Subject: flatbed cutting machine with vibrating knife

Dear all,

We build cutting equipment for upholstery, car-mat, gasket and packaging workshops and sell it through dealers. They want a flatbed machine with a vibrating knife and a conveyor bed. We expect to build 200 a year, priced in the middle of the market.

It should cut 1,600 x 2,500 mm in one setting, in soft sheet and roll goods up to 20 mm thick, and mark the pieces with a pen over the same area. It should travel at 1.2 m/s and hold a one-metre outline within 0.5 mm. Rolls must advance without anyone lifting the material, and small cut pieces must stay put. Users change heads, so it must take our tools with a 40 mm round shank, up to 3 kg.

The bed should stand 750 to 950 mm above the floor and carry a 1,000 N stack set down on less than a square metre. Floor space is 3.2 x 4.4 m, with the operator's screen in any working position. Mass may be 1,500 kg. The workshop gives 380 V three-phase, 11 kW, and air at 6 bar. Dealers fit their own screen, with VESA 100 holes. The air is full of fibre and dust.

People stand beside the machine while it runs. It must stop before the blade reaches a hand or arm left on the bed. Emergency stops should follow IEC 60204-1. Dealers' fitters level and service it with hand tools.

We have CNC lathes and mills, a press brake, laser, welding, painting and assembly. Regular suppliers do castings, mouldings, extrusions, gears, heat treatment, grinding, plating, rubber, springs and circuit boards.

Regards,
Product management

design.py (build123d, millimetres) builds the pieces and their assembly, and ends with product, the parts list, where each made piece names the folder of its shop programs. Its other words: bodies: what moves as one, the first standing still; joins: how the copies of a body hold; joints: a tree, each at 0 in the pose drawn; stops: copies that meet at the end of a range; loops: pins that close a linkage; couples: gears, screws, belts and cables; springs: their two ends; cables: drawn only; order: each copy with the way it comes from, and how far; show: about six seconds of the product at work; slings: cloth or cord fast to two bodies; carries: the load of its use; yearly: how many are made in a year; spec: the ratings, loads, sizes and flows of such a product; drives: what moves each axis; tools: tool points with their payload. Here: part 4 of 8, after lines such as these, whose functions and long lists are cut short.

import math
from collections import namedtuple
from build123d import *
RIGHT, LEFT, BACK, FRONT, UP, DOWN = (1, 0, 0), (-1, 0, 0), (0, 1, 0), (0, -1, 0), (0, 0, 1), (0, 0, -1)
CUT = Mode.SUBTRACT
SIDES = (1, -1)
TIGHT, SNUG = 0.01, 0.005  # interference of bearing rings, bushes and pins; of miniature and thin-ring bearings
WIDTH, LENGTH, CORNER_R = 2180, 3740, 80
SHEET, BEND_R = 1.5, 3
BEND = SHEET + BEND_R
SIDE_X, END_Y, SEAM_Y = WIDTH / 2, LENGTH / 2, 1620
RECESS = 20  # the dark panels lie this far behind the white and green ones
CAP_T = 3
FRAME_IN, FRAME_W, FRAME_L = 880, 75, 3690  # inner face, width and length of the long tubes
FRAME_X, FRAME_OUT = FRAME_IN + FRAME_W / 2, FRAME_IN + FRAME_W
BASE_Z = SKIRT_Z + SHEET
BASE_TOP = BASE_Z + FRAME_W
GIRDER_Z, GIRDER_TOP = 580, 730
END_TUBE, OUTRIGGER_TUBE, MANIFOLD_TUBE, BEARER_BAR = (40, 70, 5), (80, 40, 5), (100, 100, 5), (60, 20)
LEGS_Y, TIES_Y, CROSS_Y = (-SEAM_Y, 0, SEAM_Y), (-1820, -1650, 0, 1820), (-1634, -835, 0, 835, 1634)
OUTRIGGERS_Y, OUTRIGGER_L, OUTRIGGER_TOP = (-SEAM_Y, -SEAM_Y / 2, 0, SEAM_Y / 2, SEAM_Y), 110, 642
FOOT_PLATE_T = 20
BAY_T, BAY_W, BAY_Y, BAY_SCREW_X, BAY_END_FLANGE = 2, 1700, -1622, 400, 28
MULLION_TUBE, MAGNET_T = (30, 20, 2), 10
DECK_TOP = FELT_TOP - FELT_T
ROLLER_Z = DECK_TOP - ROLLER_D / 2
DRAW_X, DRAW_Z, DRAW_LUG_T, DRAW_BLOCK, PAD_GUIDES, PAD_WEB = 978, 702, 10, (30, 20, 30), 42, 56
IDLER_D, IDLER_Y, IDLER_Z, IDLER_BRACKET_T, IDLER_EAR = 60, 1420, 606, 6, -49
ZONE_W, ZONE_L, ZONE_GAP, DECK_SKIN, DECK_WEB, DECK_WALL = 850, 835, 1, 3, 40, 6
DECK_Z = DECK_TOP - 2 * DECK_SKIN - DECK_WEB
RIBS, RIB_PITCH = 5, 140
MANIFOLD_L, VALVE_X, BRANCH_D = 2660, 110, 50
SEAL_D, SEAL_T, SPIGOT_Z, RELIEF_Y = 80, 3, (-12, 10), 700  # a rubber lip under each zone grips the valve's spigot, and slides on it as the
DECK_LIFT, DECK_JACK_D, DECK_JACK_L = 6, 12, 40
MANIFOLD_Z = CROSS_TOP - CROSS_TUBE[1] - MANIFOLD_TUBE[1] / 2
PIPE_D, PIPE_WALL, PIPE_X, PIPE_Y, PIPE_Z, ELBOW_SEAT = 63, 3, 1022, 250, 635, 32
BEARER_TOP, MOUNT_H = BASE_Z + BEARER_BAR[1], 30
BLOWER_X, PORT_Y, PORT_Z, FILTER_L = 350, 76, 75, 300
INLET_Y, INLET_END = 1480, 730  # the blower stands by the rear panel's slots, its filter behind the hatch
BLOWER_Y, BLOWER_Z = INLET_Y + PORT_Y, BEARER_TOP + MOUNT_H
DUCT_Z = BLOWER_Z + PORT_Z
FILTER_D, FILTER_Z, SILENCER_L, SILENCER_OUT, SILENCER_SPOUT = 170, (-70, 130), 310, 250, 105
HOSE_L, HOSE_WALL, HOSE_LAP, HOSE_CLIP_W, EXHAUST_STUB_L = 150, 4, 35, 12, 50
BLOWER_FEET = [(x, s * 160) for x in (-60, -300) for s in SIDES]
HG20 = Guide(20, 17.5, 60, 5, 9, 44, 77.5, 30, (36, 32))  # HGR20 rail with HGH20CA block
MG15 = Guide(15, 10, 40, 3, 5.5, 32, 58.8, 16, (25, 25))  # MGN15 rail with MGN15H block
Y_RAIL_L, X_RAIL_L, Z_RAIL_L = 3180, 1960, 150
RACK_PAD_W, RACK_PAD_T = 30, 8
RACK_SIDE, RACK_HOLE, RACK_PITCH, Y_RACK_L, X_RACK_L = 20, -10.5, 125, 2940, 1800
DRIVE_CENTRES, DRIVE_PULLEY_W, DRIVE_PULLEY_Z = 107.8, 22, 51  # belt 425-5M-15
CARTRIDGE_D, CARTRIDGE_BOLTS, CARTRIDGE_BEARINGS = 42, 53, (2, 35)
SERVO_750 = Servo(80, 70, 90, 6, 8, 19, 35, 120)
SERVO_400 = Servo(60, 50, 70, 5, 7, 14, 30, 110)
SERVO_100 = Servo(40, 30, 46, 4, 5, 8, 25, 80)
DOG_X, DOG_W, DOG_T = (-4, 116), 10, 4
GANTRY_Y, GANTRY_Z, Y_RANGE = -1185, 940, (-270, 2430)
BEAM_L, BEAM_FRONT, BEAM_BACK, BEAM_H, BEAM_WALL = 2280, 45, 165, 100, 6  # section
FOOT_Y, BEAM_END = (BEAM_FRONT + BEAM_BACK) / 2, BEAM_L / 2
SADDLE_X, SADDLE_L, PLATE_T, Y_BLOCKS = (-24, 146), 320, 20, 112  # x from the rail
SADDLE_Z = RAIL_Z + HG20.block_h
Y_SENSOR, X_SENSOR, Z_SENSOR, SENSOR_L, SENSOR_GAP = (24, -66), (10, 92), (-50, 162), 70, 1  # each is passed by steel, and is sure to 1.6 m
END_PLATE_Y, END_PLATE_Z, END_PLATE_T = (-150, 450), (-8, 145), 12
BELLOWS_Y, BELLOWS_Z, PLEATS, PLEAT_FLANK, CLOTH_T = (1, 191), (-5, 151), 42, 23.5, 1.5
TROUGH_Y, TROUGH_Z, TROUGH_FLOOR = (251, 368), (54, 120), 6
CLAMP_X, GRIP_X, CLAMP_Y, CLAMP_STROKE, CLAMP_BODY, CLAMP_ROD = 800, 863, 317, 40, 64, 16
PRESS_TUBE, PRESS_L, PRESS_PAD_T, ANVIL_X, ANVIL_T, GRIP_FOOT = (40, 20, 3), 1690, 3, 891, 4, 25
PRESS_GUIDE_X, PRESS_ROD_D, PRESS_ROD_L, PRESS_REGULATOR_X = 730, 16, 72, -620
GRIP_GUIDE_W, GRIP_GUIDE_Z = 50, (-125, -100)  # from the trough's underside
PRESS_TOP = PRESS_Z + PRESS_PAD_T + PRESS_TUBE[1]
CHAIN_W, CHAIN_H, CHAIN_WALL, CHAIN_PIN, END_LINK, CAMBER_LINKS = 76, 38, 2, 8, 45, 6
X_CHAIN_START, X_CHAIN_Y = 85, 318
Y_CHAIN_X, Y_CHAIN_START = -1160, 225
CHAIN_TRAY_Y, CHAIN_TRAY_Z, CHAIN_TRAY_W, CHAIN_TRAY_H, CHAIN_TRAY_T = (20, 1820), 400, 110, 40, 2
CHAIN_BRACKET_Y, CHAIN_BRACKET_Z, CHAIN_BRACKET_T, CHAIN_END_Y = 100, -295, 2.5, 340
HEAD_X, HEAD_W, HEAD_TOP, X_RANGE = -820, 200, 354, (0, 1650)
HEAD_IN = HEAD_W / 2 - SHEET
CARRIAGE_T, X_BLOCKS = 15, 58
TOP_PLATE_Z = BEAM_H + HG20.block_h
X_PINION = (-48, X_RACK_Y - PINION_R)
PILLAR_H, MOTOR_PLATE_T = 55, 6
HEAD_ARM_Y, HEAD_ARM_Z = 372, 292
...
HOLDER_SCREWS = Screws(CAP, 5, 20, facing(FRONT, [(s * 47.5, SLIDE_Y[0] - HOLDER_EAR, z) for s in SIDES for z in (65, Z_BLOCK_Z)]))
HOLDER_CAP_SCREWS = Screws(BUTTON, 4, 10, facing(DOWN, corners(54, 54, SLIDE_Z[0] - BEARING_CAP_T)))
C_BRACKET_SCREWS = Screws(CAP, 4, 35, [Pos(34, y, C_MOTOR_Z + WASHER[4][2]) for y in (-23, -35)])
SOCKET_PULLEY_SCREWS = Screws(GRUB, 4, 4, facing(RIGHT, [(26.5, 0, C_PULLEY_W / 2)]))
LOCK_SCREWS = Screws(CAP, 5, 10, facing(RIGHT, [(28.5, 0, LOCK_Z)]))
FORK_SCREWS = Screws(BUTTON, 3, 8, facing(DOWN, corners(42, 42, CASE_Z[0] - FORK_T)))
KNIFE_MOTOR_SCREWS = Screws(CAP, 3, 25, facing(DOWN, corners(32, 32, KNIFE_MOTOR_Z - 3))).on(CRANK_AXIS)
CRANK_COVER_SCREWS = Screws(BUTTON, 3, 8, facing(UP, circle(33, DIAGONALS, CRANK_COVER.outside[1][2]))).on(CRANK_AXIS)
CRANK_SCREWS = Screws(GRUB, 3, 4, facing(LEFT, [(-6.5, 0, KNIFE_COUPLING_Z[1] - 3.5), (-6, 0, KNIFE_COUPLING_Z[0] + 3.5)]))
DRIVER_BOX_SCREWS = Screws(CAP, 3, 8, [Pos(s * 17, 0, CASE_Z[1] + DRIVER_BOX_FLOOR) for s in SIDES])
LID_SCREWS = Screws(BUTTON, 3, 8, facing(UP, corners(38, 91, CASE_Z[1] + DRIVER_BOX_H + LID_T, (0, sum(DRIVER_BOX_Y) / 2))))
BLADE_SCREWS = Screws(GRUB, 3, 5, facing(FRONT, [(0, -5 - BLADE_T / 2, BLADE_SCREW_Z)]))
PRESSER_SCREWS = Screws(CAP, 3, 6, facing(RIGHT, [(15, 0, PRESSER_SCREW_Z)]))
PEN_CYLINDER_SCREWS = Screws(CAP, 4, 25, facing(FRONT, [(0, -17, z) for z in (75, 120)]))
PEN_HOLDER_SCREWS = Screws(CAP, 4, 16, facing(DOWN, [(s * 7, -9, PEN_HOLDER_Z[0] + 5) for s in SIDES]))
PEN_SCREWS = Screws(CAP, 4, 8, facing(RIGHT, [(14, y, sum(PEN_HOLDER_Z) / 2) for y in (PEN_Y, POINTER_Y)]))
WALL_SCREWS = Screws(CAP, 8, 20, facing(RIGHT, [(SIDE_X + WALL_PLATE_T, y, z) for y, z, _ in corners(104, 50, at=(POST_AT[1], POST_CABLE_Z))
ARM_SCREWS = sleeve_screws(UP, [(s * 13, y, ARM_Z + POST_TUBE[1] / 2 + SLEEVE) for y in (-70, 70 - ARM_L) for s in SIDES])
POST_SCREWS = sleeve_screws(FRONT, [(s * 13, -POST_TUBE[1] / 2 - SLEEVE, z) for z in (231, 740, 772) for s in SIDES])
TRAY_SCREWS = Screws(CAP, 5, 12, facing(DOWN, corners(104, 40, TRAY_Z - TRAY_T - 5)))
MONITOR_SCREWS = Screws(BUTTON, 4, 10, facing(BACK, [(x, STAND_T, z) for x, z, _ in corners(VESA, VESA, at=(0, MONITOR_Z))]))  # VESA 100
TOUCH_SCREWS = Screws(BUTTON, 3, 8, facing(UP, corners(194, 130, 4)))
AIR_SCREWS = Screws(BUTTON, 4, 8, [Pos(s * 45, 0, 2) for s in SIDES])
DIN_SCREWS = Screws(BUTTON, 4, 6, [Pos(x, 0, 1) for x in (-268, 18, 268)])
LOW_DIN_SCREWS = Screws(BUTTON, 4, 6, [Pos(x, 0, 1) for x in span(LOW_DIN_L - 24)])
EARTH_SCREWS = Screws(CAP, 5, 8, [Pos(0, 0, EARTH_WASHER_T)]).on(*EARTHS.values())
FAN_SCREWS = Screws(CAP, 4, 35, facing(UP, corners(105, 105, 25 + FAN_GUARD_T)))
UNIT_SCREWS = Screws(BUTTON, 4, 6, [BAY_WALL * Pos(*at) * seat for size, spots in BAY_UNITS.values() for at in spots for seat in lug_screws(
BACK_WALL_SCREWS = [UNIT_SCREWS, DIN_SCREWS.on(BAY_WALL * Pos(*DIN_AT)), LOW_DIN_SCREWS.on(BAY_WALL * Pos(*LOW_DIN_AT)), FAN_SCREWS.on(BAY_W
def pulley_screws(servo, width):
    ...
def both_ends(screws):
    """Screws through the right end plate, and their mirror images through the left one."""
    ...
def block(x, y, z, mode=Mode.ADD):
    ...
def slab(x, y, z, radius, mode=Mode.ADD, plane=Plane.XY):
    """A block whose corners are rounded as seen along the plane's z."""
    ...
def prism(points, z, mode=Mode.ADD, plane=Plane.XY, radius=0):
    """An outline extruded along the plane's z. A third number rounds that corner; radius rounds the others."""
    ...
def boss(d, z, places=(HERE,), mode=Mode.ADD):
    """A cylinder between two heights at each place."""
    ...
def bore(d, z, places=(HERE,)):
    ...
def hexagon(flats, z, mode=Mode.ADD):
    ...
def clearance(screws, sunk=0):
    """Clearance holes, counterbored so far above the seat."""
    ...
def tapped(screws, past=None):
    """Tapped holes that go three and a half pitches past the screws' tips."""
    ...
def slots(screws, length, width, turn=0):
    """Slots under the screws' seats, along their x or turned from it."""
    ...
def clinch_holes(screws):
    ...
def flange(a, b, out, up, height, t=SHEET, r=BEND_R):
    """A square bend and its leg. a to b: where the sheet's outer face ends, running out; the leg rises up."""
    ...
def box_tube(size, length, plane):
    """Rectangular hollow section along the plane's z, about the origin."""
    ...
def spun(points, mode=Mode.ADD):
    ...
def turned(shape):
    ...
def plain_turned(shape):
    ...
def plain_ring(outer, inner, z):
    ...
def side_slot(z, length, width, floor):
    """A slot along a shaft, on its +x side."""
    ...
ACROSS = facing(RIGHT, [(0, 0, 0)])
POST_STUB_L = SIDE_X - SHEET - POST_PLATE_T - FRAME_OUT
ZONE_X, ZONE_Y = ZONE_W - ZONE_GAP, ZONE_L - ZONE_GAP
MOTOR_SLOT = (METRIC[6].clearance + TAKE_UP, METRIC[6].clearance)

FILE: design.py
def make_clamp_piston():
    end = PRESS_TOP - TROUGH_Z[0]
    with BuildPart() as piston:
        boss(32, (-CLAMP_BODY + 8 + CLAMP_STROKE, -5))
        boss(CLAMP_ROD, (end, -5))
        bore(PRESS_SCREWS.d, (end, end + 13))
    return piston.part


def make_press_bar():
    with BuildPart() as bar:
        box_tube(PRESS_TUBE, PRESS_L, Plane.YZ)
        clearance(PRESS_SCREWS)
        bore(15, (1, PRESS_TUBE[1]), PRESS_SCREWS.seats)
    return bar.part


def make_press_pad():
    with BuildPart() as pad:
        block(span(PRESS_L), span(30), (0, PRESS_PAD_T))
    return pad.part


def make_press_guide():
    with BuildPart() as bush:  # takes the press bar's drag off the piston rods
        turned(Turned([(28, -70, -6), (48, -6, 0)], [(PRESS_ROD_D + 0.06, -70, 0)]))
        clearance(PRESS_GUIDE_SCREWS)
    return bush.part


def make_press_rod():
    return plain_turned(Turned([(PRESS_ROD_D, 0, PRESS_ROD_L)], [(PRESS_SCREWS.d, 0, 16)]))


def make_press_regulator():
    with BuildPart() as regulator:
        slab(span(80), span(20), (-2, 0), 3)
        slab(span(50), span(30), (-24, 0), 3)
        boss(20, (-50, -24))  # knob
        clearance(REGULATOR_SCREWS)
    return regulator.part


def make_grip_guide():
    """A fork on the anvil: the lowered grip foot leans on it, not on its piston rod."""
    x, wide = GRIP_X - ANVIL_X, GRIP_FOOT + 0.3
    with BuildPart() as fork:
        block((x - 9, -ANVIL_T), span(GRIP_GUIDE_W), GRIP_GUIDE_Z)
        block((x - 9, x), span(wide), GRIP_GUIDE_Z, CUT)
        bore(wide, GRIP_GUIDE_Z, [(x, 0)])
        tapped(GRIP_GUIDE_SCREWS)
    return fork.part


def make_grip_foot():
    return plain_turned(Turned([(GRIP_FOOT, -GRIP_FOOT, 0), (8, 0, 10)], [], 1))


def make_felt_anvil():
    """Its tongue runs under the felt's edge, beside the material, where the grip foot pinches it."""
    t, low = ANVIL_T, DECK_TOP - ANVIL_T - GANTRY_Z - TROUGH_Z[0]
    with BuildPart() as anvil:
        block((-t, 0), span(80), (low + 2 * t, -2 * t))
        flange((-t, -40, -2 * t), (-t, 40, -2 * t), UP, RIGHT, 40, t, t)
        flange((0, -40, low + 2 * t), (0, 40, low + 2 * t), DOWN, LEFT, ANVIL_X - ZONE_W - 2, t, t)
        clearance(ANVIL_SCREWS)
        clearance(GRIP_GUIDE_SCREWS)
    return anvil.part


def bellows(length):
    """A pleated hood over the beam's front, top and back, with a cuff at each end."""
    def fold(x, inset):
        (y0, y1), (z0, z1) = BELLOWS_Y, BELLOWS_Z
        arch = lambda d: [(x, y0 + d, z0), (x, y0 + d, z1 - d), (x, y1 - d, z1 - d), (x, y1 - d, z0)]
        return Face(Wire.make_polygon(arch(inset) + arch(inset + CLOTH_T)[::-1]))

    cuff = 4
    step = (length - 2 * cuff) / (2 * PLEATS)
    folds = [fold(cuff + k * step, k % 2 * math.sqrt(PLEAT_FLANK ** 2 - step ** 2)) for k in range(2 * PLEATS + 1)]
    with BuildPart() as hood:
        loft([fold(0, 0), *folds, fold(length, 0)], ruled=True)
    return hood.part


def chain_link(pitch, bars):
    """Eyes in the outer plates at x = 0, pins on the inner plates a pitch further."""
    t, plate, across = CHAIN_WALL, CHAIN_H - 1, facing(BACK, [(0, 0, 0), (pitch, 0, 0)])
    for s in SIDES:
        outer, inner = (s * CHAIN_W / 2, s * (CHAIN_W / 2 - t)), (s * (CHAIN_W / 2 - t - 0.2), s * (CHAIN_W / 2 - 2 * t - 0.2))
        for y, end in zip((outer, inner), across):
            boss(plate, y, [end])
            block((end.position.X, pitch / 2), y, span(plate))
        block(span(pitch - CHAIN_H, pitch / 2), (outer[0], inner[1] - s), span(CHAIN_H))
        boss(CHAIN_PIN, (outer[0], inner[0]), across[1:])
    for s in bars:
        block(span(pitch / 2, pitch / 2), span(CHAIN_W - 4 * t - 1), (s * CHAIN_H / 2, s * (CHAIN_H / 2 - t)))
    bore(CHAIN_PIN + 0.2, span(CHAIN_W), across[:1])


def middle_link(chain):
    with BuildPart() as link:
        chain_link(chain.pitch, SIDES)
    return link.part


def make_chain_end():
    with BuildPart() as link:
        chain_link(END_LINK, [-1])
        clearance(X_CHAIN_SCREWS.seen_from(X_LINKS[0]))
    return link.part


def make_chain_tray():
    t, r = CHAIN_TRAY_T, 4
    x = CHAIN_TRAY_W / 2 - t - r
    with BuildPart() as tray:
        block((-x, x), CHAIN_TRAY_Y, (0, t))
        for s in SIDES:
            flange((s * x, CHAIN_TRAY_Y[0], 0), (s * x, CHAIN_TRAY_Y[1], 0), (s, 0, 0), UP, CHAIN_TRAY_H, t, r)
        clinch_holes(Y_CHAIN_SCREWS.seen_from(CHAIN_TRAY))
    return tray.part


def make_tray_gusset():
    reach = Y_CHAIN_X - CHAIN_TRAY_W / 2 + SIDE_X - RECESS
    with BuildPart() as gusset:
        prism([(0, 0), (reach, 0), (reach, -12), (-12, -90), (0, -90)], span(CAP_T), plane=Plane.XZ)
    return gusset.part


def make_chain_bracket():
    t, y, z = CHAIN_BRACKET_T, CHAIN_BRACKET_Y, CHAIN_BRACKET_Z
    bend, inner, outer = t + BEND_R, -SIDE_X - 6, Y_CHAIN_X - 50
    with BuildPart() as bracket:
        prism([(outer + bend, z + bend), (inner, z + bend), (inner, -80), (inner + 36, -45), (inner + 36, -12), (bend - BEAM_END + 2, -12), (bend - BEAM_END + 2, -14),
               (bend - BEAM_END, -14), (bend - BEAM_END, z + 70), (bend - BEAM_END + 2, z + 70), (bend - BEAM_END + 2, z + 65), (outer + bend, z + 65)], (-y - t, -y), plane=Plane.XZ)
        flange((bend - BEAM_END, y, z + 70), (bend - BEAM_END, y, -14), LEFT, BACK, 148, t)
        block((-BEAM_END, t - BEAM_END), (y + 96, y + 148), (-14, 52))
        flange((outer + bend, y, z + bend + 3), (outer + bend, y, z + 65), LEFT, BACK, 148, t)
        flange((outer + bend + 3, y, z + bend), (inner, y, z + bend), DOWN, BACK, CHAIN_END_Y + END_LINK - y, t)
        clinch_holes(CHAIN_BRACKET_SCREWS)
        clinch_holes(Y_CHAIN_SCREWS.seen_from(GANTRY))
    return bracket.part


# ---------------------------------------------------------------- carriage and head covers
CARRIAGE_WINDOW = ((15, 85), (255, 330))  # leads pass to the front


def make_carriage_plate():
    w, top = HEAD_W / 2, HEAD_TOP - SHEET
    half = [(w, BELLOWS_Z[0]), (w, HOOD_Z - 9), (HEAD_IN, HOOD_Z - 2, 10), (HEAD_IN, top)]
    with BuildPart() as plate:
        prism(half + [(-x, *rest) for x, *rest in half[::-1]], (-CARRIAGE_T, 0), plane=Plane.XZ)
        slab(*CARRIAGE_WINDOW, (-CARRIAGE_T, 0), 10, CUT, Plane.XZ)
        clearance(CARRIAGE_SCREWS, sunk=CARRIAGE_T)
        clearance(CORNER_SCREWS, sunk=CARRIAGE_T)
        clearance(BRACKET_SCREWS.on(LIFT_IN_HEAD))
        tapped(rail_screws(MG15, Z_RAIL_L).on(*Z_RAILS).on(LIFT_IN_HEAD))
        tapped(PEN_CYLINDER_SCREWS.on(PEN).seen_from(HEAD))
        tapped(HOOD_SCREWS)
        bore(8, (0, CARRIAGE_T), [Z_SENSOR_SEAT])
        tapped(EARTH_SCREWS.seen_from(HEAD))
        bore(3, (-9, 0), [HEAD_BOARD_SEAT * Pos(p) for p in board_holes(HEAD_BOARD)])
    return plate.part


def make_top_plate():
    z = (TOP_PLATE_Z, TOP_PLATE_Z + PLATE_T)
    with BuildPart() as plate:
        block(span(2 * HEAD_IN), (CARRIAGE_T, BELLOWS_Y[1] - 4), z)
        bore(CARTRIDGE_D, z, [X_PINION])
        bore(8, z, [X_SENSOR])
        clearance(TOP_PLATE_SCREWS)
        clearance(STRIKER_SCREWS.on(*STRIKERS))
        tapped(X_CARTRIDGE_SCREWS.on(X_CARTRIDGE), past=PLATE_T)
        tapped(PILLAR_SCREWS.on(MOTOR_PLATE), past=PLATE_T)
        tapped(CORNER_SCREWS)
        tapped(HEAD_COVER_SCREWS)
    return plate.part


def make_motor_pillar():
    return plain_turned(MOTOR_PILLAR)


def make_motor_plate():
    with BuildPart() as plate:
        slab(span(64), span(100), (0, MOTOR_PLATE_T), 6)
        bore(SERVO_400.pilot + 0.1, (0, MOTOR_PLATE_T))
        slots(PILLAR_SCREWS, *MOTOR_SLOT)
        tapped(servo_screws(SERVO_400, 12).on(X_MOTOR).seen_from(MOTOR_PLATE))
    return plate.part


HEAD_SEAM = HEAD_TOP - 12


def head_side(s):
    back, low = BELLOWS_Y[1], TOP_PLATE_Z + 1
    prism([(CARRIAGE_T, HEAD_SEAM), (CARRIAGE_T, low), (back - 18, low), (back - 18, BELLOWS_Z[0]), (back, BELLOWS_Z[0]),
           (back, HEAD_ARM_Z, BEND_R), (HEAD_ARM_Y, HEAD_ARM_Z, BEND), (HEAD_ARM_Y, HEAD_SEAM)], (s * HEAD_IN, s * HEAD_W / 2), plane=Plane.YZ)


def make_head_side():
    with BuildPart() as side:  # welded on, as the brake can't close so deep a channel
        head_side(-1)
        slab(span(HEAD_LID[0]), span(HEAD_LID[1]), (-SHEET, 0), 10, CUT, Plane(HEAD_LID_SEAT))
        clinch_holes(HEAD_LID_SCREWS.on(HEAD_LID_SEAT))
        clearance(HEAD_COVER_SCREWS)
    return side.part


def make_head_lid():
    with BuildPart() as lid:
        slab(*(span(size + 2 * HEAD_LID_LAP) for size in HEAD_LID), (0, SHEET), 4)
        clearance(HEAD_LID_SCREWS)
    return lid.part


def make_head_cover():
    x = HEAD_W / 2 - BEND
    with BuildPart() as cover:
        block((-x, x), (CARRIAGE_T, HEAD_ARM_Y), (HEAD_TOP - SHEET, HEAD_TOP))
        for s in SIDES:
            flange((s * x, CARRIAGE_T, HEAD_TOP), (s * x, HEAD_ARM_Y, HEAD_TOP), (s, 0, 0), DOWN, HEAD_TOP - HEAD_SEAM)
        head_side(1)
        block((HEAD_IN, HEAD_W), (X_CHAIN_Y - CHAIN_W / 2 - 2, HEAD_ARM_Y), (HEAD_ARM_Z, HEAD_ARM_Z + CHAIN_H + 4), CUT)  # the chain comes in here
        bore(PANEL_HOLE, (-SHEET, 0), [KNIFE_SOCKET])
        bore(11, (1, 80), X_CHAIN_SCREWS.seen_from(HEAD).seats)  # the driver's way in
        clearance(HEAD_COVER_SCREWS)
    return cover.part


def make_head_back():
    x, back = HEAD_IN, BELLOWS_Y[1]
    with BuildPart() as wall:
        block((-x, x), (back + BEND_R, HEAD_ARM_Y - BEND), (HEAD_ARM_Z, HEAD_ARM_Z + SHEET))
        flange((-x, back + BEND_R, HEAD_ARM_Z + SHEET), (x, back + BEND_R, HEAD_ARM_Z + SHEET), FRONT, DOWN, HEAD_ARM_Z + SHEET - BELLOWS_Z[0])
        flange((-x, HEAD_ARM_Y - BEND, HEAD_ARM_Z), (x, HEAD_ARM_Y - BEND, HEAD_ARM_Z), BACK, UP, HEAD_TOP - BEND - HEAD_ARM_Z)
        clinch_holes(X_CHAIN_SCREWS.seen_from(HEAD))
    return wall.part


def hood_line(inset):
    """The hood's front, crown and raised back (y, z, radius), so far under its skin."""
    return [(HOOD_Y + inset, HOOD_Z, 0), (HOOD_Y + inset, HOOD_CROWN - inset, HOOD_R - inset), (HOOD_STEP + inset, HOOD_CROWN - inset, BEND_R + inset),
            (HOOD_STEP + inset, HEAD_TOP - inset, BEND - inset), (CARRIAGE_T, HEAD_TOP - inset, 0)]


def make_hood():
    with BuildPart() as hood:
        prism(hood_line(0) + hood_line(SHEET)[::-1], span(2 * HEAD_IN), plane=Plane.YZ)
    return hood.part


def make_hood_side():
    with BuildPart() as side:
        prism([*hood_line(0), (CARRIAGE_T, HOOD_Z)], (-SHEET, 0), plane=Plane.YZ)
        clearance(HOOD_SCREWS.on(Pos(-HEAD_W / 2, 0, 0)))
    return side.part


# ---------------------------------------------------------------- lift and tool socket
BRACKET_WINDOW = (span(24), (163, 201), (14, -BRACKET_Y))


def make_lift_bracket():
    w, (z0, z1), axis = BRACKET_W / 2, BRACKET_Z, [(0, SCREW_Y)]
    with BuildPart() as bracket:
        prism([(w, z0), (w, z1), (-w, z1), (-w, z0 + 12, 7), (-w - 20, z0 + 12), (-w - 20, z0)], (0, -BRACKET_Y), plane=Plane.XZ)
        slab(*BRACKET_WINDOW, 7, CUT, Plane.XZ)
        bore(SERVO_100.pilot + 0.1, (z1 - 3, z1), axis)
        bore(22, (z1 - 20, z1), axis)
        bore(22 - TIGHT, (z0, z0 + 14), axis)  # two 708 bearings
        bore(18, (z0, z0 + 26), axis)
        bore(6, (z0, z0 + 20), [Z_STOP_AT])
        for screws in (BRACKET_SCREWS, BEARING_CAP_SCREWS, servo_screws(SERVO_100, 12).on(Z_MOTOR)):
            tapped(screws)
    return bracket.part


def make_bearing_cap():
    z = (BRACKET_Z[0] - BEARING_CAP_T, BRACKET_Z[0])
    with BuildPart() as cap:
        slab(span(40), span(34, SCREW_Y), z, 4)
        bore(18, z, [(0, SCREW_Y)])
        clearance(BEARING_CAP_SCREWS)
    return cap.part


def make_ball_screw():
    collar = SLIDE_Z[1] - NUT_L + Z_RANGE[0] - Z_UNDERRUN
    return plain_turned(Turned([(18, collar - 3, collar), (12, collar, BRACKET_Z[0]), (8 + SNUG, BRACKET_Z[0], COUPLING_Z + 9)]))  # its end collar stops the nut


def make_ball_nut():
    top = SLIDE_Z[1]
    with BuildPart() as nut:
        boss(40, (top, top + 8))
        block(span(40), span(29), (top, top + 8), Mode.INTERSECT)
        boss(24, (top - NUT_L, top))
        bore(12.06, (top - NUT_L, top + 8))
        clearance(BALL_NUT_SCREWS)
    return nut.part


def make_screw_lock_nut():
    with BuildPart() as nut:
        boss(12, (0, 3.5))
        hexagon(13, (3.5, 9))
        bore(8, (0, 9))
    return nut.part


def make_coupling():
    with BuildPart() as coupling:
        turned(Turned([(20, 0, 9), (19, 9, 16), (20, 16, 25)], [(8, 0, 25)]))
        tapped(COUPLING_SCREWS)
    return coupling.part


def make_lift_slide():
    with BuildPart() as slide:
        block(span(SLIDE_W), SLIDE_Y, SLIDE_Z)
        bore(24.1, SLIDE_Z, [(0, SCREW_Y)])
        clearance(SLIDE_SCREWS, sunk=10)
        for screws in (HOLDER_SCREWS, C_BRACKET_SCREWS, FLAG_SCREWS, BALL_NUT_SCREWS.on(Pos(0, SCREW_Y, 0))):
            tapped(screws)
    return slide.part


def make_z_flag():
    """Its steel vane slides past the home sensor's face; its foot meets the upper stop."""
    t, z, (x0, x1), knee = FLAG_T, SLIDE_Z[1], span(FLAG_W, Z_SENSOR[0]), SLIDE_Y[1] - 2 * FLAG_T
    with BuildPart() as flag:
        block((x0, Z_STOP_AT[0] + 7), (SLIDE_Y[0], knee), (z, z + t))
        flange((x0, knee, z), (x1, knee, z), BACK, UP, Z_SENSOR[1] + 4 - z, t, t)
        clearance(FLAG_SCREWS)
    return flag.part


def make_tool_holder():
    w, back = HOLDER_W / 2, SLIDE_Y[0] - KNIFE_Y
    half = [(w, -w, 6), (w, back - HOLDER_EAR, 9), (SLIDE_W / 2, back - HOLDER_EAR), (SLIDE_W / 2, back)]
    with BuildPart() as holder:
        prism(half + [(-x, *rest) for x, *rest in half[::-1]], SLIDE_Z)
        bore(58 - SNUG, (SLIDE_Z[0], SOCKET_BEARINGS[1] + 7))  # two 6809 bearings
        bore(54, SLIDE_Z)
        bore(5, (-8, 0), facing(LEFT, [(-w, 0, INDEX_Z)]))
        bore(5, (SLIDE_Z[1] - 13, SLIDE_Z[1]), [SUPPORT_ROD])
        clearance(HOLDER_SCREWS.seen_from(TOOL_IN_LIFT))
        tapped(HOLDER_CAP_SCREWS)
    return holder.part


def make_holder_cap():
    z = (SLIDE_Z[0] - BEARING_CAP_T, SLIDE_Z[0])
    with BuildPart() as cap:
        slab(span(HOLDER_W), span(HOLDER_W), z, 6)
        bore(54.5, z)
        clearance(HOLDER_CAP_SCREWS)
    return cap.part


def make_socket():
    with BuildPart() as socket:
        turned(SOCKET)
        tapped(LOCK_SCREWS)
        bore(3.2, (-1, 3), [INDEX_PIN])
    return socket.part


def make_socket_spacer():
    with BuildPart() as spacer:
        turned(SOCKET_SPACER)
        bore(5.5, (0, 30), facing(LEFT, [(0, 0, INDEX_Z)]))  # the index sensor's mark
    return spacer.part


def make_socket_ring():
    return plain_turned(SOCKET_RING)


def ring_nut(shape, pin):
    d, low, high = shape.outside[0]
    with BuildPart() as ring:
        turned(shape)
        pins = within(BOTH, facing(LEFT, [(d / 2 - 2, 0, (low + high) / 2)]))  # drilled for a pin spanner
        bore(pin, (-2, 0), pins)
        with Locations(*pins):
            Cone(pin / 2, 0, 0.3 * pin, align=(Align.CENTER, Align.CENTER, Align.MIN), mode=CUT)
    return ring.part


def make_socket_nut():
    return ring_nut(SOCKET_NUT, 3)


def make_index_sensor():
    with BuildPart() as sensor:
        boss(5, (0, 18))
    return sensor.part


C_BRACKET_FOOT = ((27, 41), (-40, -18))


def make_turn_motor_bracket():
    (x0, _), (_, y1) = C_BRACKET_FOOT
    z = (C_MOTOR_Z - MOTOR_PLATE_T, C_MOTOR_Z)
    with BuildPart() as bracket:
        block((x0, 91), (-60.5, y1), z)
        block(*C_BRACKET_FOOT, (SLIDE_Z[1], z[0]))
        bore(SERVO_100.pilot + 0.1, z, [C_MOTOR])
        bore(5.5, (-C_BRACKET_SCREWS.length, 0), C_BRACKET_SCREWS.seats)  # wide, to tension the belt
        tapped(servo_screws(SERVO_100, 10).on(C_SERVO))
    return bracket.part


def make_support_rod():
    with BuildPart() as rod:
        turned(SUPPORT_PIN)
        bore(3, span(10), facing(RIGHT, [(0, 0, 28)]))  # for a tommy bar
    return rod.part


def make_pen_cylinder():
    with BuildPart() as body:
        slab(span(42), (-17, 0), (45, 171), 2)
        bore(6.1, (45, 165), [(s * 9, -9) for s in SIDES])
        clearance(PEN_CYLINDER_SCREWS)
    return body.part


def make_pen_piston():
    with BuildPart() as piston:
        slab(span(40), (-17, -1), (PEN_HOLDER_Z[1], 45), 2)
        boss(6, (45, 160), [(s * 9, -9) for s in SIDES])
        tapped(PEN_HOLDER_SCREWS)
    return piston.part


def make_pen_holder():
    with BuildPart() as holder:
        prism([(-13, -1), (-13, PEN_Y - 14, 10), (13, PEN_Y - 14, 10), (13, -1)], PEN_HOLDER_Z)
        bore(12.1, PEN_HOLDER_Z, [(0, PEN_Y), (0, POINTER_Y)])
        clearance(PEN_HOLDER_SCREWS, sunk=5)
        tapped(PEN_SCREWS)
    return holder.part


def make_pen():
    with BuildPart() as pen:
        spun([(0, 0), (0.6, 0), (6, 16), (6, 110), (7.5, 110), (7.5, 135), (0, 135)])
    return pen.part


def make_cross_pointer():
    return plain_turned(Turned([(12, 0, 50)]))


# ---------------------------------------------------------------- oscillating knife
# Hard anodising closes the slots by 0.05; the key pin runs in grease
BARREL_SLOTS = [(PRESSER_SCREW_Z + PRESSER_TRAVEL / 2, PRESSER_TRAVEL + 3.1, 3.1, 8.5), (KEY_PIN_Z, 6, 3.1, 5), (LOCK_Z, 8, 5.1, 18.5)]  # z, length, width, floor


def make_barrel():
    with BuildPart() as barrel:
        turned(BARREL)
        for slot in BARREL_SLOTS:  # for the presser's stop, the bar's key pin and the socket's lock screw
            side_slot(*slot)
        bore(6, (0, 12), facing(LEFT, [(0, 0, KEY_PIN_Z)]))  # an anvil backs the bar here as the key pin goes in, and a punch drives it out
        bore(3 - TIGHT, (3, 8), [INDEX_PIN])
    return barrel.part


def make_barrel_nut():
    return ring_nut(BARREL_NUT, 2.5)

def make_blade_bar():
    with BuildPart() as bar:
        turned(BLADE_BAR)
        block(span(BAR_D), span(0.7, BLADE_T / 2 - 0.35), (BAR_Z[0], BLADE_TOP), CUT)  # takes 0.63 mm blades
        bore(3 - TIGHT, span(BAR_D), facing(RIGHT, [(0, 0, KEY_PIN_Z)]))
        bore(3.2, (0, BAR_D), facing(FRONT, [(0, 0, BLADE_SCREW_Z)]))  # the set screw passes one prong, and so keeps the collar on
    return bar.part


def make_blade_collar():
    with BuildPart() as collar:
        turned(BLADE_COLLAR)
        bore(BLADE_SCREWS.d, (-BLADE_SCREWS.length, 1), BLADE_SCREWS.seats)
    return collar.part


def make_blade():
    w = BLADE_W / 2
    with BuildPart() as blade:
        prism([(-w, 0), (w, BLADE_EDGE), (w, BLADE_L), (-w, BLADE_L)], span(BLADE_T), plane=Plane.XZ)
        edge = Plane((-w, 0, 0), x_dir=BACK, z_dir=(BLADE_W, 0, BLADE_EDGE))
        for s in SIDES:  # ground on both sides
            prism([(s * 0.02, 0), (s * 0.02, -1), (s, -1), (s, 3)], (-5, BLADE_EDGE + 1), CUT, edge)
    return blade.part


def make_yoke():
    with BuildPart() as yoke:
        turned(YOKE)
        bore(WRIST_D - 2 * TIGHT, span(20), facing(BACK, [(0, 0, WRIST_Z)]))
    return yoke.part


def make_connecting_rod():
    with BuildPart() as rod:
        with BuildSketch() as outline:
            Circle(5)
            with Locations((0, ROD_L)):
                Circle(10.5)
            Rectangle(5, ROD_L, align=(Align.CENTER, Align.MIN))
            fillet([v for v in outline.vertices() if abs(abs(v.X) - 2.5) < 0.01], 3.5)
        extrude(amount=ROD_T / 2, both=True)
        bore(7, span(ROD_T))  # bronze bush
        bore(17 - TIGHT, span(ROD_T), [(0, ROD_L)])  # 606 bearing
    return rod.part


CRANK_STEPS = [(8, MAIN_BEARING_Z[1], -ROD_T / 2), (5.98, -ROD_T / 2, OUTER_BEARING_Z)]  # shoulder and pin, off centre by the throw
COUNTERWEIGHT_D, COUNTERWEIGHT_X = 15, -2  # 11 g mm: the big end and a fifth of what goes up and down


def make_crank():
    web = CRANK.outside[1][1:]
    with BuildPart() as crank:
        turned(CRANK)
        bore(20, (CRANK_STEPS[0][1], OUTER_BEARING_Z))
        for d, *z in CRANK_STEPS:
            boss(d, z, [(THROW, 0)])
        bore(20, web)
        boss(COUNTERWEIGHT_D, web, [(COUNTERWEIGHT_X, 0)])
    return crank.part


def make_knife_coupling():
    low, high = KNIFE_COUPLING_Z
    with BuildPart() as coupling:
        turned(Turned([(14, low, low + 7), (13, low + 7, high - 7), (14, high - 7, high)], [(5, low, high)], 0.3))
        bore(CRANK_SCREWS.d, (-CRANK_SCREWS.length - 1, 2), CRANK_SCREWS.seats)
    return coupling.part


SPACER_SPIGOT_Z = (-CASE_W / 2 - RETAINER_GAP, MAIN_BEARING_Z[0])


def make_motor_spacer():
    """Centres the motor, and its spigot clamps the main bearing."""
    with BuildPart() as spacer:
        slab(span(KNIFE_MOTOR_W), span(KNIFE_MOTOR_W), (KNIFE_MOTOR_Z, SPACER_SPIGOT_Z[0]), 3)
        boss(25.97, SPACER_SPIGOT_Z)
        bore(KNIFE_PILOT + 0.1, (KNIFE_MOTOR_Z, MAIN_BEARING_Z[0]))
        bore(4, (0, KNIFE_MOTOR_W), CRANK_SCREWS.seats[1:])  # the key's way to the coupling
        clearance(KNIFE_MOTOR_SCREWS.seen_from(CRANK_AXIS))
    return spacer.part


CASE_BORES = [(42, 14), (39, 20)]  # from below: the pair of 71806 bearings, their nut


def make_crank_housing():
    with BuildPart() as case:
        slab(span(CASE_W), span(CASE_W), (CASE_Z[0] + RETAINER_GAP, CASE_Z[1]), 3)
        for d, depth in CASE_BORES:
            bore(d, (CASE_Z[0], CASE_Z[0] + depth))
        with BuildSketch(Plane.XY.offset(CASE_Z[0])):
            SlotOverall(*ROD_SLOT[:2])
        extrude(amount=ROD_SLOT[2] - CASE_Z[0], mode=CUT)
        bore(26, (-CASE_W / 2, MAIN_BEARING_Z[1]), [CRANK_AXIS])  # the 6000 bearing slides in on its crank
        bore(CRANK_ROOM_D, span(CASE_W), [CRANK_AXIS])  # the big end and the cover's spigot
        for screws in (FORK_SCREWS, KNIFE_MOTOR_SCREWS, CRANK_COVER_SCREWS, DRIVER_BOX_SCREWS):
            tapped(screws)
    return case.part


def make_fork_plate():
    w, (x, y), z = CASE_W / 2, SUPPORT_ROD, (CASE_Z[0] - FORK_T, CASE_Z[0])
    with BuildPart() as fork:
        prism([(-w, -w), (w, -w), (w, w), (x + 8, w), (x + 8, y + 4), (x - 8, y + 4), (x - 8, w - 5), (-w, w - 16)], z, radius=2)
        slab(span(6.2, x), (y - 4, y + 12), z, 3, CUT)
        bore(38, z)
        clearance(FORK_SCREWS)
    return fork.part


def make_crank_cover():
    with BuildPart() as cover:
        turned(CRANK_COVER)
        bore(13, (0, CRANK_COVER.outside[0][1] + 7))  # the 624 bearing floats here
        clearance(CRANK_COVER_SCREWS.seen_from(CRANK_AXIS))
    return cover.part


def make_knife_motor():
    face = KNIFE_MOTOR_Z
    with BuildPart() as motor:
        slab(span(KNIFE_MOTOR_W), span(KNIFE_MOTOR_W), (face - 3, face), 3)
        turned(Turned([(36, face - 52, face - 45), (32, face - 45, face - 44.5), (36, face - 44.5, face)]))  # end cap, seam and can
        boss(KNIFE_PILOT, (face, face + 2))
        bore(5.1, (face - 8, face + 2))
        bore(17, (face - 44.5, face - 7.5))
        clearance(KNIFE_MOTOR_SCREWS.seen_from(CRANK_AXIS))
    return motor.part


def make_knife_rotor():
    face, tip = KNIFE_MOTOR_Z, KNIFE_COUPLING_Z[0] + 7
    with BuildPart() as rotor:
        boss(16, (face - 44, face - 8))
        boss(5, (face - 8, tip))
        block((-3, -2), span(5), (tip - 7, tip), CUT)  # flat
    return rotor.part


DRIVER_BOX_ROOM = (span(CASE_W - 6), (DRIVER_BOX_Y[0] + 8, DRIVER_BOX_Y[1] - 8))
KNIFE_GLAND = facing(FRONT, [(0, DRIVER_BOX_Y[0], CASE_Z[1] + 15)])[0]
MOTOR_LEAD = (10, -60)


def make_driver_box():
    z0, z1 = CASE_Z[1], CASE_Z[1] + DRIVER_BOX_H
    with BuildPart() as box:
        slab(span(CASE_W), DRIVER_BOX_Y, (z0, z1), 3)
        slab(*DRIVER_BOX_ROOM, (z0 + DRIVER_BOX_FLOOR, z1), 7, CUT)
        bore(12, (-10, 0), [KNIFE_GLAND])
        bore(6.6, (z0, z1), [MOTOR_LEAD])
        clearance(DRIVER_BOX_SCREWS)
        tapped(LID_SCREWS)
    return box.part


def make_driver_lid():
    top = CASE_Z[1] + DRIVER_BOX_H
    with BuildPart() as lid:
        slab(span(CASE_W), DRIVER_BOX_Y, (top, top + LID_T), 3)
        clearance(LID_SCREWS)
    return lid.part


def make_presser_cap():
    rim = PRESSER_CAP.outside[0][0] / 2 + 1
    with BuildPart() as cap:
        turned(PRESSER_CAP)
        spun([*((d / 2, z) for d, z in PRESSER_NOSE), (rim, 0)], CUT)
        tapped(PRESSER_SCREWS)
        bore(4, (0, rim), BLADE_SCREWS.seats)  # the blade is changed through this, with the cap on
    return cap.part


def make_knife_driver():
    with BuildPart() as module:
        block(span(36), span(36), (0, 7))
        block(span(30), (-18, -10), (7, 16))  # terminals
        boss(8, (7, 18), [(s * 9, 8) for s in SIDES])
    return module.part


# ---------------------------------------------------------------- standard parts
BEARINGS = {"6002": (15, 32, 9), "708": (8, 22, 7), "6809": (45, 58, 7), "71806": (30, 42, 7), "624": (4, 13, 5), "724": (4, 13, 5), "606": (6, 17, 6), "6000": (10, 26, 8)}


def inner_ring(number):
    d, outside, width = BEARINGS[number]
    return plain_ring(d + 0.32 * (outside - d), d, (0, width))


def outer_ring(number):
    d, outside, width = BEARINGS[number]
    with BuildPart() as ring:
        boss(outside, (0, width))
        bore(d + 0.32 * (outside - d) + 0.1, (0, width))
        for z in ((0, 0.3), (width - 0.3, width)):  # the seals lie below the faces
            bore(outside - 0.25 * (outside - d), z)
    return ring.part


def circlip(outer, inner, thickness):
    with BuildPart() as clip:
        boss(outer, (0, thickness))
        bore(inner, (0, thickness))
        block((0, outer), span(4), (0, thickness), CUT)
    return clip.part


def make_disc_spring():
    return plain_ring(8, 4.2, (0, 0.6))


def nut(d, flats, height):
    with BuildPart() as hexagonal:
        hexagon(flats, (0, height))
        bore(d, (0, height))
    return hexagonal.part


def clinch_nut(d):
    shank, body, height = CLINCH[d]
    with BuildPart() as insert:
        boss(body, (0, height))
        boss(shank, (-0.9, 0))
        bore(d, (-0.9, height))
    return insert.part


def washer(d):
    outer, inner, thickness = WASHER[d]
    return plain_ring(outer, inner, (0, thickness))


def make_magnet():
    with BuildPart() as magnet:
        boss(10, (0, MAGNET_T))
    return magnet.part


def screw(screws):
    d, length, size = screws.d, screws.length, METRIC[screws.d]
    r, tip = d / 2, min(0.12 * d, 0.6)
    heads = {CAP: [(size.head / 2, 0), (size.head / 2, 0.9 * d), (0.45 * size.head, d), (0, d)],
             BUTTON: [(size.button / 2, 0), (size.button / 2, 0.08 * d), (0.45 * size.button, 0.22 * d), (0.22 * size.button, 0.55 * d), (0, 0.55 * d)]}
    head = heads.get(screws.standard, [(0, 0)])
    with BuildPart() as fastener:
        spun([(0, -length), (r - tip, -length), (r, tip - length), (r, 0), *head])
        if screws.standard == HEX:
            hexagon(size.head, (0, 0.64 * d))
        else:
            hexagon(size.key if screws.standard == CAP else 0.55 * d, (head[-1][1] - 0.42 * d, head[-1][1]), CUT)
    return fastener.part


def make_presser_spring():
    return plain_ring(SPRING_D, SPRING_D - 2 * SPRING_WIRE, (0, SPRING_Z[1] - SPRING_Z[0]))


# ---------------------------------------------------------------- where every copy goes
def heights(levels):
    return [Pos(0, 0, z) for z in levels]


def behind(seats, grip):
    """Where a washer or nut sits, so far behind each screw's seat."""
    return within(seats, [Pos(0, 0, -grip) * FLIP])


def on_bay_wall(spots):
    return [BAY_WALL * Pos(*at) for at in spots]


def on_din_rail(name):
    return on_bay_wall(DIN_SPOTS[name])


Y_PULLEY_SCREWS, X_PULLEY_SCREWS = pulley_screws(SERVO_750, DRIVE_PULLEY_W), pulley_screws(SERVO_400, DRIVE_PULLEY_W)
C_PULLEY_SCREWS = pulley_screws(SERVO_100, C_PULLEY_W)
PRESS_BAR = GANTRY * Pos(0, CLAMP_Y, PRESS_TOP - PRESS_TUBE[1] / 2)
ROD = TOOL * facing(FRONT, [(0, 0, WRIST_Z)])[0] * Rot(Z=-math.degrees(math.asin(THROW / ROD_L)))
POINTER, KNIFE_DRIVER = PEN * Pos(0, POINTER_Y, PEN_HOLDER_Z[0] + 2), TOOL * Pos(0, -26, CASE_Z[1] + DRIVER_BOX_FLOOR)
INDEX_SENSOR = TOOL * facing(LEFT, [(-25.3, 0, INDEX_Z)])[0]
HOME_SENSORS = [*within(FEET, [Pos(*Y_SENSOR, GIRDER_TOP + RACK_PAD_T + DOG_T + SENSOR_GAP - SADDLE_Z)]),
                HEAD * Pos(*X_SENSOR, BEAM_H + DOG_T + SENSOR_GAP), HEAD * Z_SENSOR_SEAT * Pos(0, 0, SLIDE_Y[1] + SENSOR_GAP)]
CHAIN_NUTS = [*behind(X_CHAIN_SCREWS.seats[2:], CHAIN_WALL + SHEET), *behind(Y_CHAIN_SCREWS.seats[:2], CHAIN_WALL + CHAIN_TRAY_T),
              *behind(Y_CHAIN_SCREWS.seats[2:], CHAIN_WALL + CHAIN_BRACKET_T), *behind(CHAIN_BRACKET_SCREWS.on(GANTRY).seats, END_PLATE_T + CHAIN_BRACKET_T)]
BAY_NUTS = facing(BACK, [(seat.position.X, BAY_Y + BAY_T, seat.position.Z) for screws in BACK_WALL_SCREWS for seat in screws.seats])
STANDOFFS = [BAY_WALL * Pos(*VALVE_BOARD_AT) * Pos(p) for p in board_holes(VALVE_BOARD)] + [HEAD * HEAD_BOARD_SEAT * Pos(p) for p in board_holes(HEAD_BOARD)]

SCREWS = {
    "Trim screw": TRIM_SCREWS,
    "Skirt screw": SKIRT_SCREWS,
    "Band screw": BAND_SCREWS.on(*BOTH),
    "Panel screw": PANEL_SCREWS.on(*BOTH),
    "Hatch screw": HATCH_SCREWS.on(HATCH_SEAT).plus(HEAD_LID_SCREWS.on(HEAD * HEAD_LID_SEAT)),
    "Dust band screw": DUST_SCREWS.on(*DUST_CLAMPS).on(*BOTH),
    "Band draw screw": DUST_DRAW_SCREWS,
    "Bay screw": BAY_SCREWS,
    "Latch screw": LATCH_SCREWS.on(LATCH),
    "Cam screw": CAM_SCREWS.on(LATCH),
    "Unit screw": UNIT_SCREWS,
    "Earth stud": EARTH_SCREWS,
    "DIN screw": DIN_SCREWS.on(*on_bay_wall([DIN_AT])).plus(LOW_DIN_SCREWS.on(*on_bay_wall([LOW_DIN_AT]))),
    "Fan screw": FAN_SCREWS.on(*on_bay_wall([FAN_AT])),
    "Board screw": Screws(BUTTON, 3, 6, heights([STANDOFF_H + BOARD_T])).on(*STANDOFFS),
    "Air screw": AIR_SCREWS.on(*AIR_SEATS).on(BOTH[1]).plus(REGULATOR_SCREWS.on(GANTRY * PRESS_REGULATOR)),
    "Deck screw": DECK_SCREWS.on(*ZONES),
    "Valve screw": VALVE_SCREWS.on(*VALVES, RELIEF_VALVE),
    "Pipe clip screw": PIPE_CLIP_SCREWS.on(PIPE_CLIP),
    "Pillow screw": PILLOW_SCREWS.on(*PILLOWS),
    "Draw screw": DRAW_SCREWS.on(*BOTH),
    "Insert set screw": INSERT_SCREWS.on(*PILLOWS),
    "Idler screw": IDLER_SCREWS.on(*IDLER_BRACKETS),
    "Jack screw": JACK_SCREWS.on(*IDLER_BRACKETS),
    "Wall screw": WALL_SCREWS,
    "Arm set screw": ARM_SCREWS.on(ARM),
    "Post set screw": POST_SCREWS.on(POST),
    "Tray screw": TRAY_SCREWS.on(POST),
    "Monitor screw": MONITOR_SCREWS.on(DESK),
    "Touch panel screw": TOUCH_SCREWS.on(DESK * TOUCH_PANEL),
    "Y rail screw": rail_screws(HG20, Y_RAIL_L).on(Y_RAIL).on(*BOTH),
    "X rail screw": rail_screws(HG20, X_RAIL_L).on(*X_RAILS).on(GANTRY),
    "Z rail screw": rail_screws(MG15, Z_RAIL_L).on(*Z_RAILS).on(LIFT),
    "Y rack screw": rack_screws(Y_RACK_L).on(Y_RACK).on(*BOTH),
    "X rack screw": rack_screws(X_RACK_L).on(GANTRY * X_RACK),
    "Dog screw": DOG_SCREWS.on(*within(BOTH, Y_DOGS), *within([GANTRY], X_DOGS)),
    "Y stop screw": Y_STOP_BOLTS.on(*BOTH),
    "X stop screw": X_STOP_SCREWS.on(*X_STOPS).on(GANTRY).plus(STRIKER_SCREWS.on(*STRIKERS).on(HEAD)),
    "Saddle screw": SADDLE_SCREWS.on(*FEET),
    "Shoe screw": SHOE_SCREWS.on(*SHOES).on(*FEET),
    "Cheek screw": CHEEK_SCREWS.on(*CHEEKS).on(*FEET),
    "Beam screw": BEAM_SCREWS.on(*CHEEKS).on(*FEET),
    "Foot cover screw": FOOT_COVER_SCREWS.on(*FOOT_COVERS).on(*FEET),
    "Y cartridge screw": Y_CARTRIDGE_SCREWS.on(*CARTRIDGES[:2]),
    "X cartridge screw": X_CARTRIDGE_SCREWS.on(CARTRIDGES[2]),
    "Pulley screw": PULLEY_SCREWS.on(*PINIONS),
    "Y motor screw": Y_MOTOR_SCREWS.on(*FEET),
    "Guard screw": GUARD_SCREWS.on(*FEET),
    "X motor screw": servo_screws(SERVO_400, 12).on(HEAD * X_MOTOR),
    "Z motor screw": servo_screws(SERVO_100, 12).on(LIFT * Z_MOTOR),
    "C motor screw": servo_screws(SERVO_100, 10).on(LIFT * C_SERVO),
    "Y set screw": Y_PULLEY_SCREWS.on(Y_PULLEY).on(*FEET),
    "X set screw": X_PULLEY_SCREWS.on(HEAD * X_PULLEY),
    "C set screw": C_PULLEY_SCREWS.on(LIFT * C_PULLEY),
    "End plate screw": both_ends(END_PLATE_SCREWS).on(GANTRY),
    "Trough screw": both_ends(TROUGH_SCREWS).on(GANTRY),
    "Sensor arm screw": EYE_ARM_SCREWS.on(*GANTRY_ENDS).plus(EYE_BAR_SCREWS.on(*OUTER_CHEEKS)),
    "Eye screw": EYE_SCREWS.on(*within(GANTRY_ENDS, EYE_SEATS), *LOW_EYES),
    "End cover screw": END_COVER_SCREWS.on(*GANTRY_ENDS),
    "Chain bracket screw": CHAIN_BRACKET_SCREWS.on(GANTRY),
    "Y chain screw": Y_CHAIN_SCREWS,
    "X chain screw": X_CHAIN_SCREWS,
    "Cylinder screw": CLAMP_SCREWS.on(*CLAMPS).on(GANTRY),
    "Press bar screw": PRESS_SCREWS.on(PRESS_BAR),
    "Press guide screw": PRESS_GUIDE_SCREWS.on(*PRESS_GUIDES).on(GANTRY),
    "Anvil screw": ANVIL_SCREWS.on(*ANVILS).on(GANTRY),

    "Grip guide screw": GRIP_GUIDE_SCREWS.on(*ANVILS).on(GANTRY),
    "Top plate screw": TOP_PLATE_SCREWS.on(HEAD),
    "Carriage screw": CARRIAGE_SCREWS.on(HEAD),
    "Corner screw": CORNER_SCREWS.on(HEAD),
    "Pillar screw": PILLAR_SCREWS.on(HEAD * MOTOR_PLATE),
    "Head cover screw": HEAD_COVER_SCREWS.on(HEAD),
    "Hood screw": HOOD_SCREWS.on(HEAD),
    "Lift bracket screw": BRACKET_SCREWS.on(LIFT),
    "Bearing cap screw": BEARING_CAP_SCREWS.on(LIFT),
    "Slide screw": SLIDE_SCREWS.on(LIFT),
    "Ball nut screw": BALL_NUT_SCREWS.on(SPINDLE),
    "Flag screw": FLAG_SCREWS.on(LIFT),
    "Coupling set screw": COUPLING_SCREWS.on(SPINDLE * Pos(0, 0, COUPLING_Z)),
    "Holder screw": HOLDER_SCREWS.on(LIFT),
    "Holder cap screw": HOLDER_CAP_SCREWS.on(TOOL),
    "Turn bracket screw": C_BRACKET_SCREWS.on(LIFT),
    "Socket set screw": SOCKET_PULLEY_SCREWS.on(TOOL * Pos(0, 0, C_PULLEY_Z)),
    "Tool lock screw": LOCK_SCREWS.on(TOOL),
    "Pen cylinder screw": PEN_CYLINDER_SCREWS.on(PEN),
    "Pen holder screw": PEN_HOLDER_SCREWS.on(PEN),
    "Pen screw": PEN_SCREWS.on(PEN),
    "Fork screw": FORK_SCREWS.on(TOOL),
    "Knife motor screw": KNIFE_MOTOR_SCREWS.on(TOOL),
    "Crank cover screw": CRANK_COVER_SCREWS.on(TOOL),
    "Crank set screw": CRANK_SCREWS.on(TOOL * CRANK_AXIS),
    "Driver box screw": DRIVER_BOX_SCREWS.on(TOOL),
    "Lid screw": LID_SCREWS.on(TOOL),
    "Blade set screw": BLADE_SCREWS.on(TOOL),
    "Presser stop screw": PRESSER_SCREWS.on(TOOL),
}

PLACES = {
    # Bellows and chains
    "Right bellows": [HEAD * Pos(HEAD_W / 2, 0, 0)],
    "Left bellows": [GANTRY * Pos(-BEAM_END, 0, 0)],
    "X link": X_LINKS[1:-1],
    "Y link": Y_LINKS[1:-1],
    "Chain end": chain_ends(X_LINKS) + chain_ends(Y_LINKS),
    # Frame
    "Base rail": within(BOTH, [BASE_RAIL]),
    "Tie": [*TIES[:3], TIES[3] * BOTH[1]],
    "Bearer": [Pos(0, BLOWER_Y + y, BEARER_TOP - BEARER_BAR[1] / 2) for _, y in BLOWER_FEET[:2]],
    "Leg": within(BOTH, [Pos(FRAME_X, y, (BASE_TOP + GIRDER_Z) / 2) for y in LEGS_Y]),
    "Foot plate": within(BOTH, [Pos(FRAME_X, y, BASE_Z) for y in LEGS_Y]),
    "Side beam": within(BOTH, [GIRDER]),
    "Cross beam": CROSS_BEAMS,
    "Way guard": BOTH,
    "End rail": within(BOTH, [END_RAIL]),
    "Outrigger": within(BOTH, [Pos(FRAME_OUT + OUTRIGGER_L / 2, y, z) * turn * Pos(0, 0, -OUTRIGGER_TUBE[1] / 2) for z, turn in ((OUTRIGGER_TOP, HERE), (BASE_Z, FLIP)) for y in OUTRIGGERS_Y]),
    "Rail pad": within(BOTH, [RAIL_PAD]),
    "Rack pad": within(BOTH, [RACK_PAD]),
    "Bearing pad": PILLOWS,
    "Draw block": within(PILLOWS, [Pos(DRAW_X - FRAME_X, 0, DRAW_Z - ROLLER_Z)]),
    "Draw lug": within(BOTH, [Pos(0, s * (FRAME_L - DRAW_LUG_T) / 2, 0) for s in SIDES]),
    "Post stub": [Pos(FRAME_OUT + POST_STUB_L / 2, POST_AT[1], POST_CABLE_Z)],
    "Post plate": [POST_PLATE],
    "Manifold": [MANIFOLD],
    "Manifold cap": within([MANIFOLD], within(BOTH, facing(BACK, [(0, MANIFOLD_L / 2, 0)]))),
    "Levelling foot": within(BOTH, [Pos(FRAME_X, y, 0) for y in LEGS_Y]),
    "Foot nut": within(BOTH, [Pos(FRAME_X, y, BASE_Z - FOOT_PLATE_T - 10) for y in LEGS_Y]),
    # Vacuum
    "Deck floor": ZONES,
    "Deck side": within(ZONES, [Pos(s * (ZONE_X - DECK_WALL) / 2, 0, DECK_SKIN) for s in SIDES]),
    "Deck end": within(ZONES, [Pos(0, s * (ZONE_Y - DECK_WALL) / 2, DECK_SKIN) for s in SIDES]),
    "Deck rib": within(ZONES, [Pos((k - RIBS // 2) * RIB_PITCH, 0, DECK_SKIN) for k in range(RIBS)]),
    "Deck post": within(ZONES, within(DECK_JACKS, heights([DECK_SKIN]))),
    "Deck plate": within(ZONES, [Pos(0, 0, DECK_SKIN + DECK_WEB)]),
    "Deck jack": within(ZONES, within(DECK_JACKS, heights([-DECK_LIFT]))),
    "Zone valve": VALVES,
    "Valve seal": within(VALVES, heights([DECK_Z - MANIFOLD_Z - SEAL_T])),
    "Relief valve": [RELIEF_VALVE],
    "Cross pipe": facing(LEFT, [(PIPE_X - ELBOW_SEAT, PIPE_Y, PIPE_Z)]),
    "Drop pipe": facing(DOWN, [(PIPE_X, PIPE_Y, PIPE_Z - ELBOW_SEAT)]),
    "Side pipe": facing(BACK, [(PIPE_X, PIPE_Y + ELBOW_SEAT, DUCT_Z)]),
    "Inlet pipe": facing(LEFT, [(PIPE_X - ELBOW_SEAT, INLET_Y, DUCT_Z)]),
    "Pipe elbow": [Pos(PIPE_X, PIPE_Y, PIPE_Z), Pos(PIPE_X, PIPE_Y, DUCT_Z) * Rot(Z=-90) * FLIP, Pos(PIPE_X, INLET_Y, DUCT_Z) * Rot(X=-90)],
    "Pipe clip": [PIPE_CLIP],
    "Blower": [BLOWER],
    "Air filter": within([BLOWER], facing(RIGHT, [(0, -PORT_Y, PORT_Z)])),
    "Filter lid": [Pos(BLOWER_X + FILTER_L / 2, INLET_Y, DUCT_Z + FILTER_Z[1])],
    "Silencer": within([BLOWER], facing(RIGHT, [(0, PORT_Y, PORT_Z)])),
    "Blower hose": HOSES,
    "Hose clip": within(HOSES, [Pos(0, 0, z) * Rot(Z=180) for z in span(HOSE_L - HOSE_LAP, HOSE_L / 2)]),
    "Rubber mount": [Pos(BLOWER_X + x, BLOWER_Y + y, BEARER_TOP) for x, y in BLOWER_FEET],
    "Mount nut": [BLOWER * Pos(x, y, 5) for x, y in BLOWER_FEET],
    # Conveyor
    "Roller tube": within(ROLLERS, ACROSS),
    "Roller disc": ROLLER_ENDS,
    "Roller stub": ROLLER_ENDS,
    "Pillow block": PILLOWS,
    "Pillow insert": PILLOWS,
    "Pillow washer": behind(PILLOW_SCREWS.on(*PILLOWS).seats, 0),
    "Shoulder screw": within(BOTH, PAD_GUIDE_SEATS),
    "Jack nut": within(IDLER_BRACKETS, [Pos(FRAME_W / 2, 0, IDLER_EAR) * FLIP])
    + behind(DRAW_SCREWS.on(*BOTH).seats, DRAW_LUG_T),  # on the draw screws they are threadlocked as thrust collars
    "Idler shell": within(IDLERS, ACROSS),
    "Idler axle": within(IDLERS, ACROSS),
    "Idler bracket": IDLER_BRACKETS,
    "Felt": [Pos(0, 0, ROLLER_Z)],
    # Covers
    "Front panel": [HERE],
    "Rear panel": BOTH[1:],
    "Exhaust stub": [EXHAUST],
    "Filter hatch": [HATCH_SEAT],
    "Hatch nut": behind(SCREWS["Hatch screw"].seats, 2 * SHEET),
    "Corner ledge": within(BOTH, [Pos(s * (SIDE_X - CORNER_R), CORNER_R - END_Y, GIRDER_Z) * Rot(Z=225 + s * 45) for s in SIDES]),
    "End band": BOTH,
    "Surround": [HERE],
    "Rear surround": BOTH[1:],
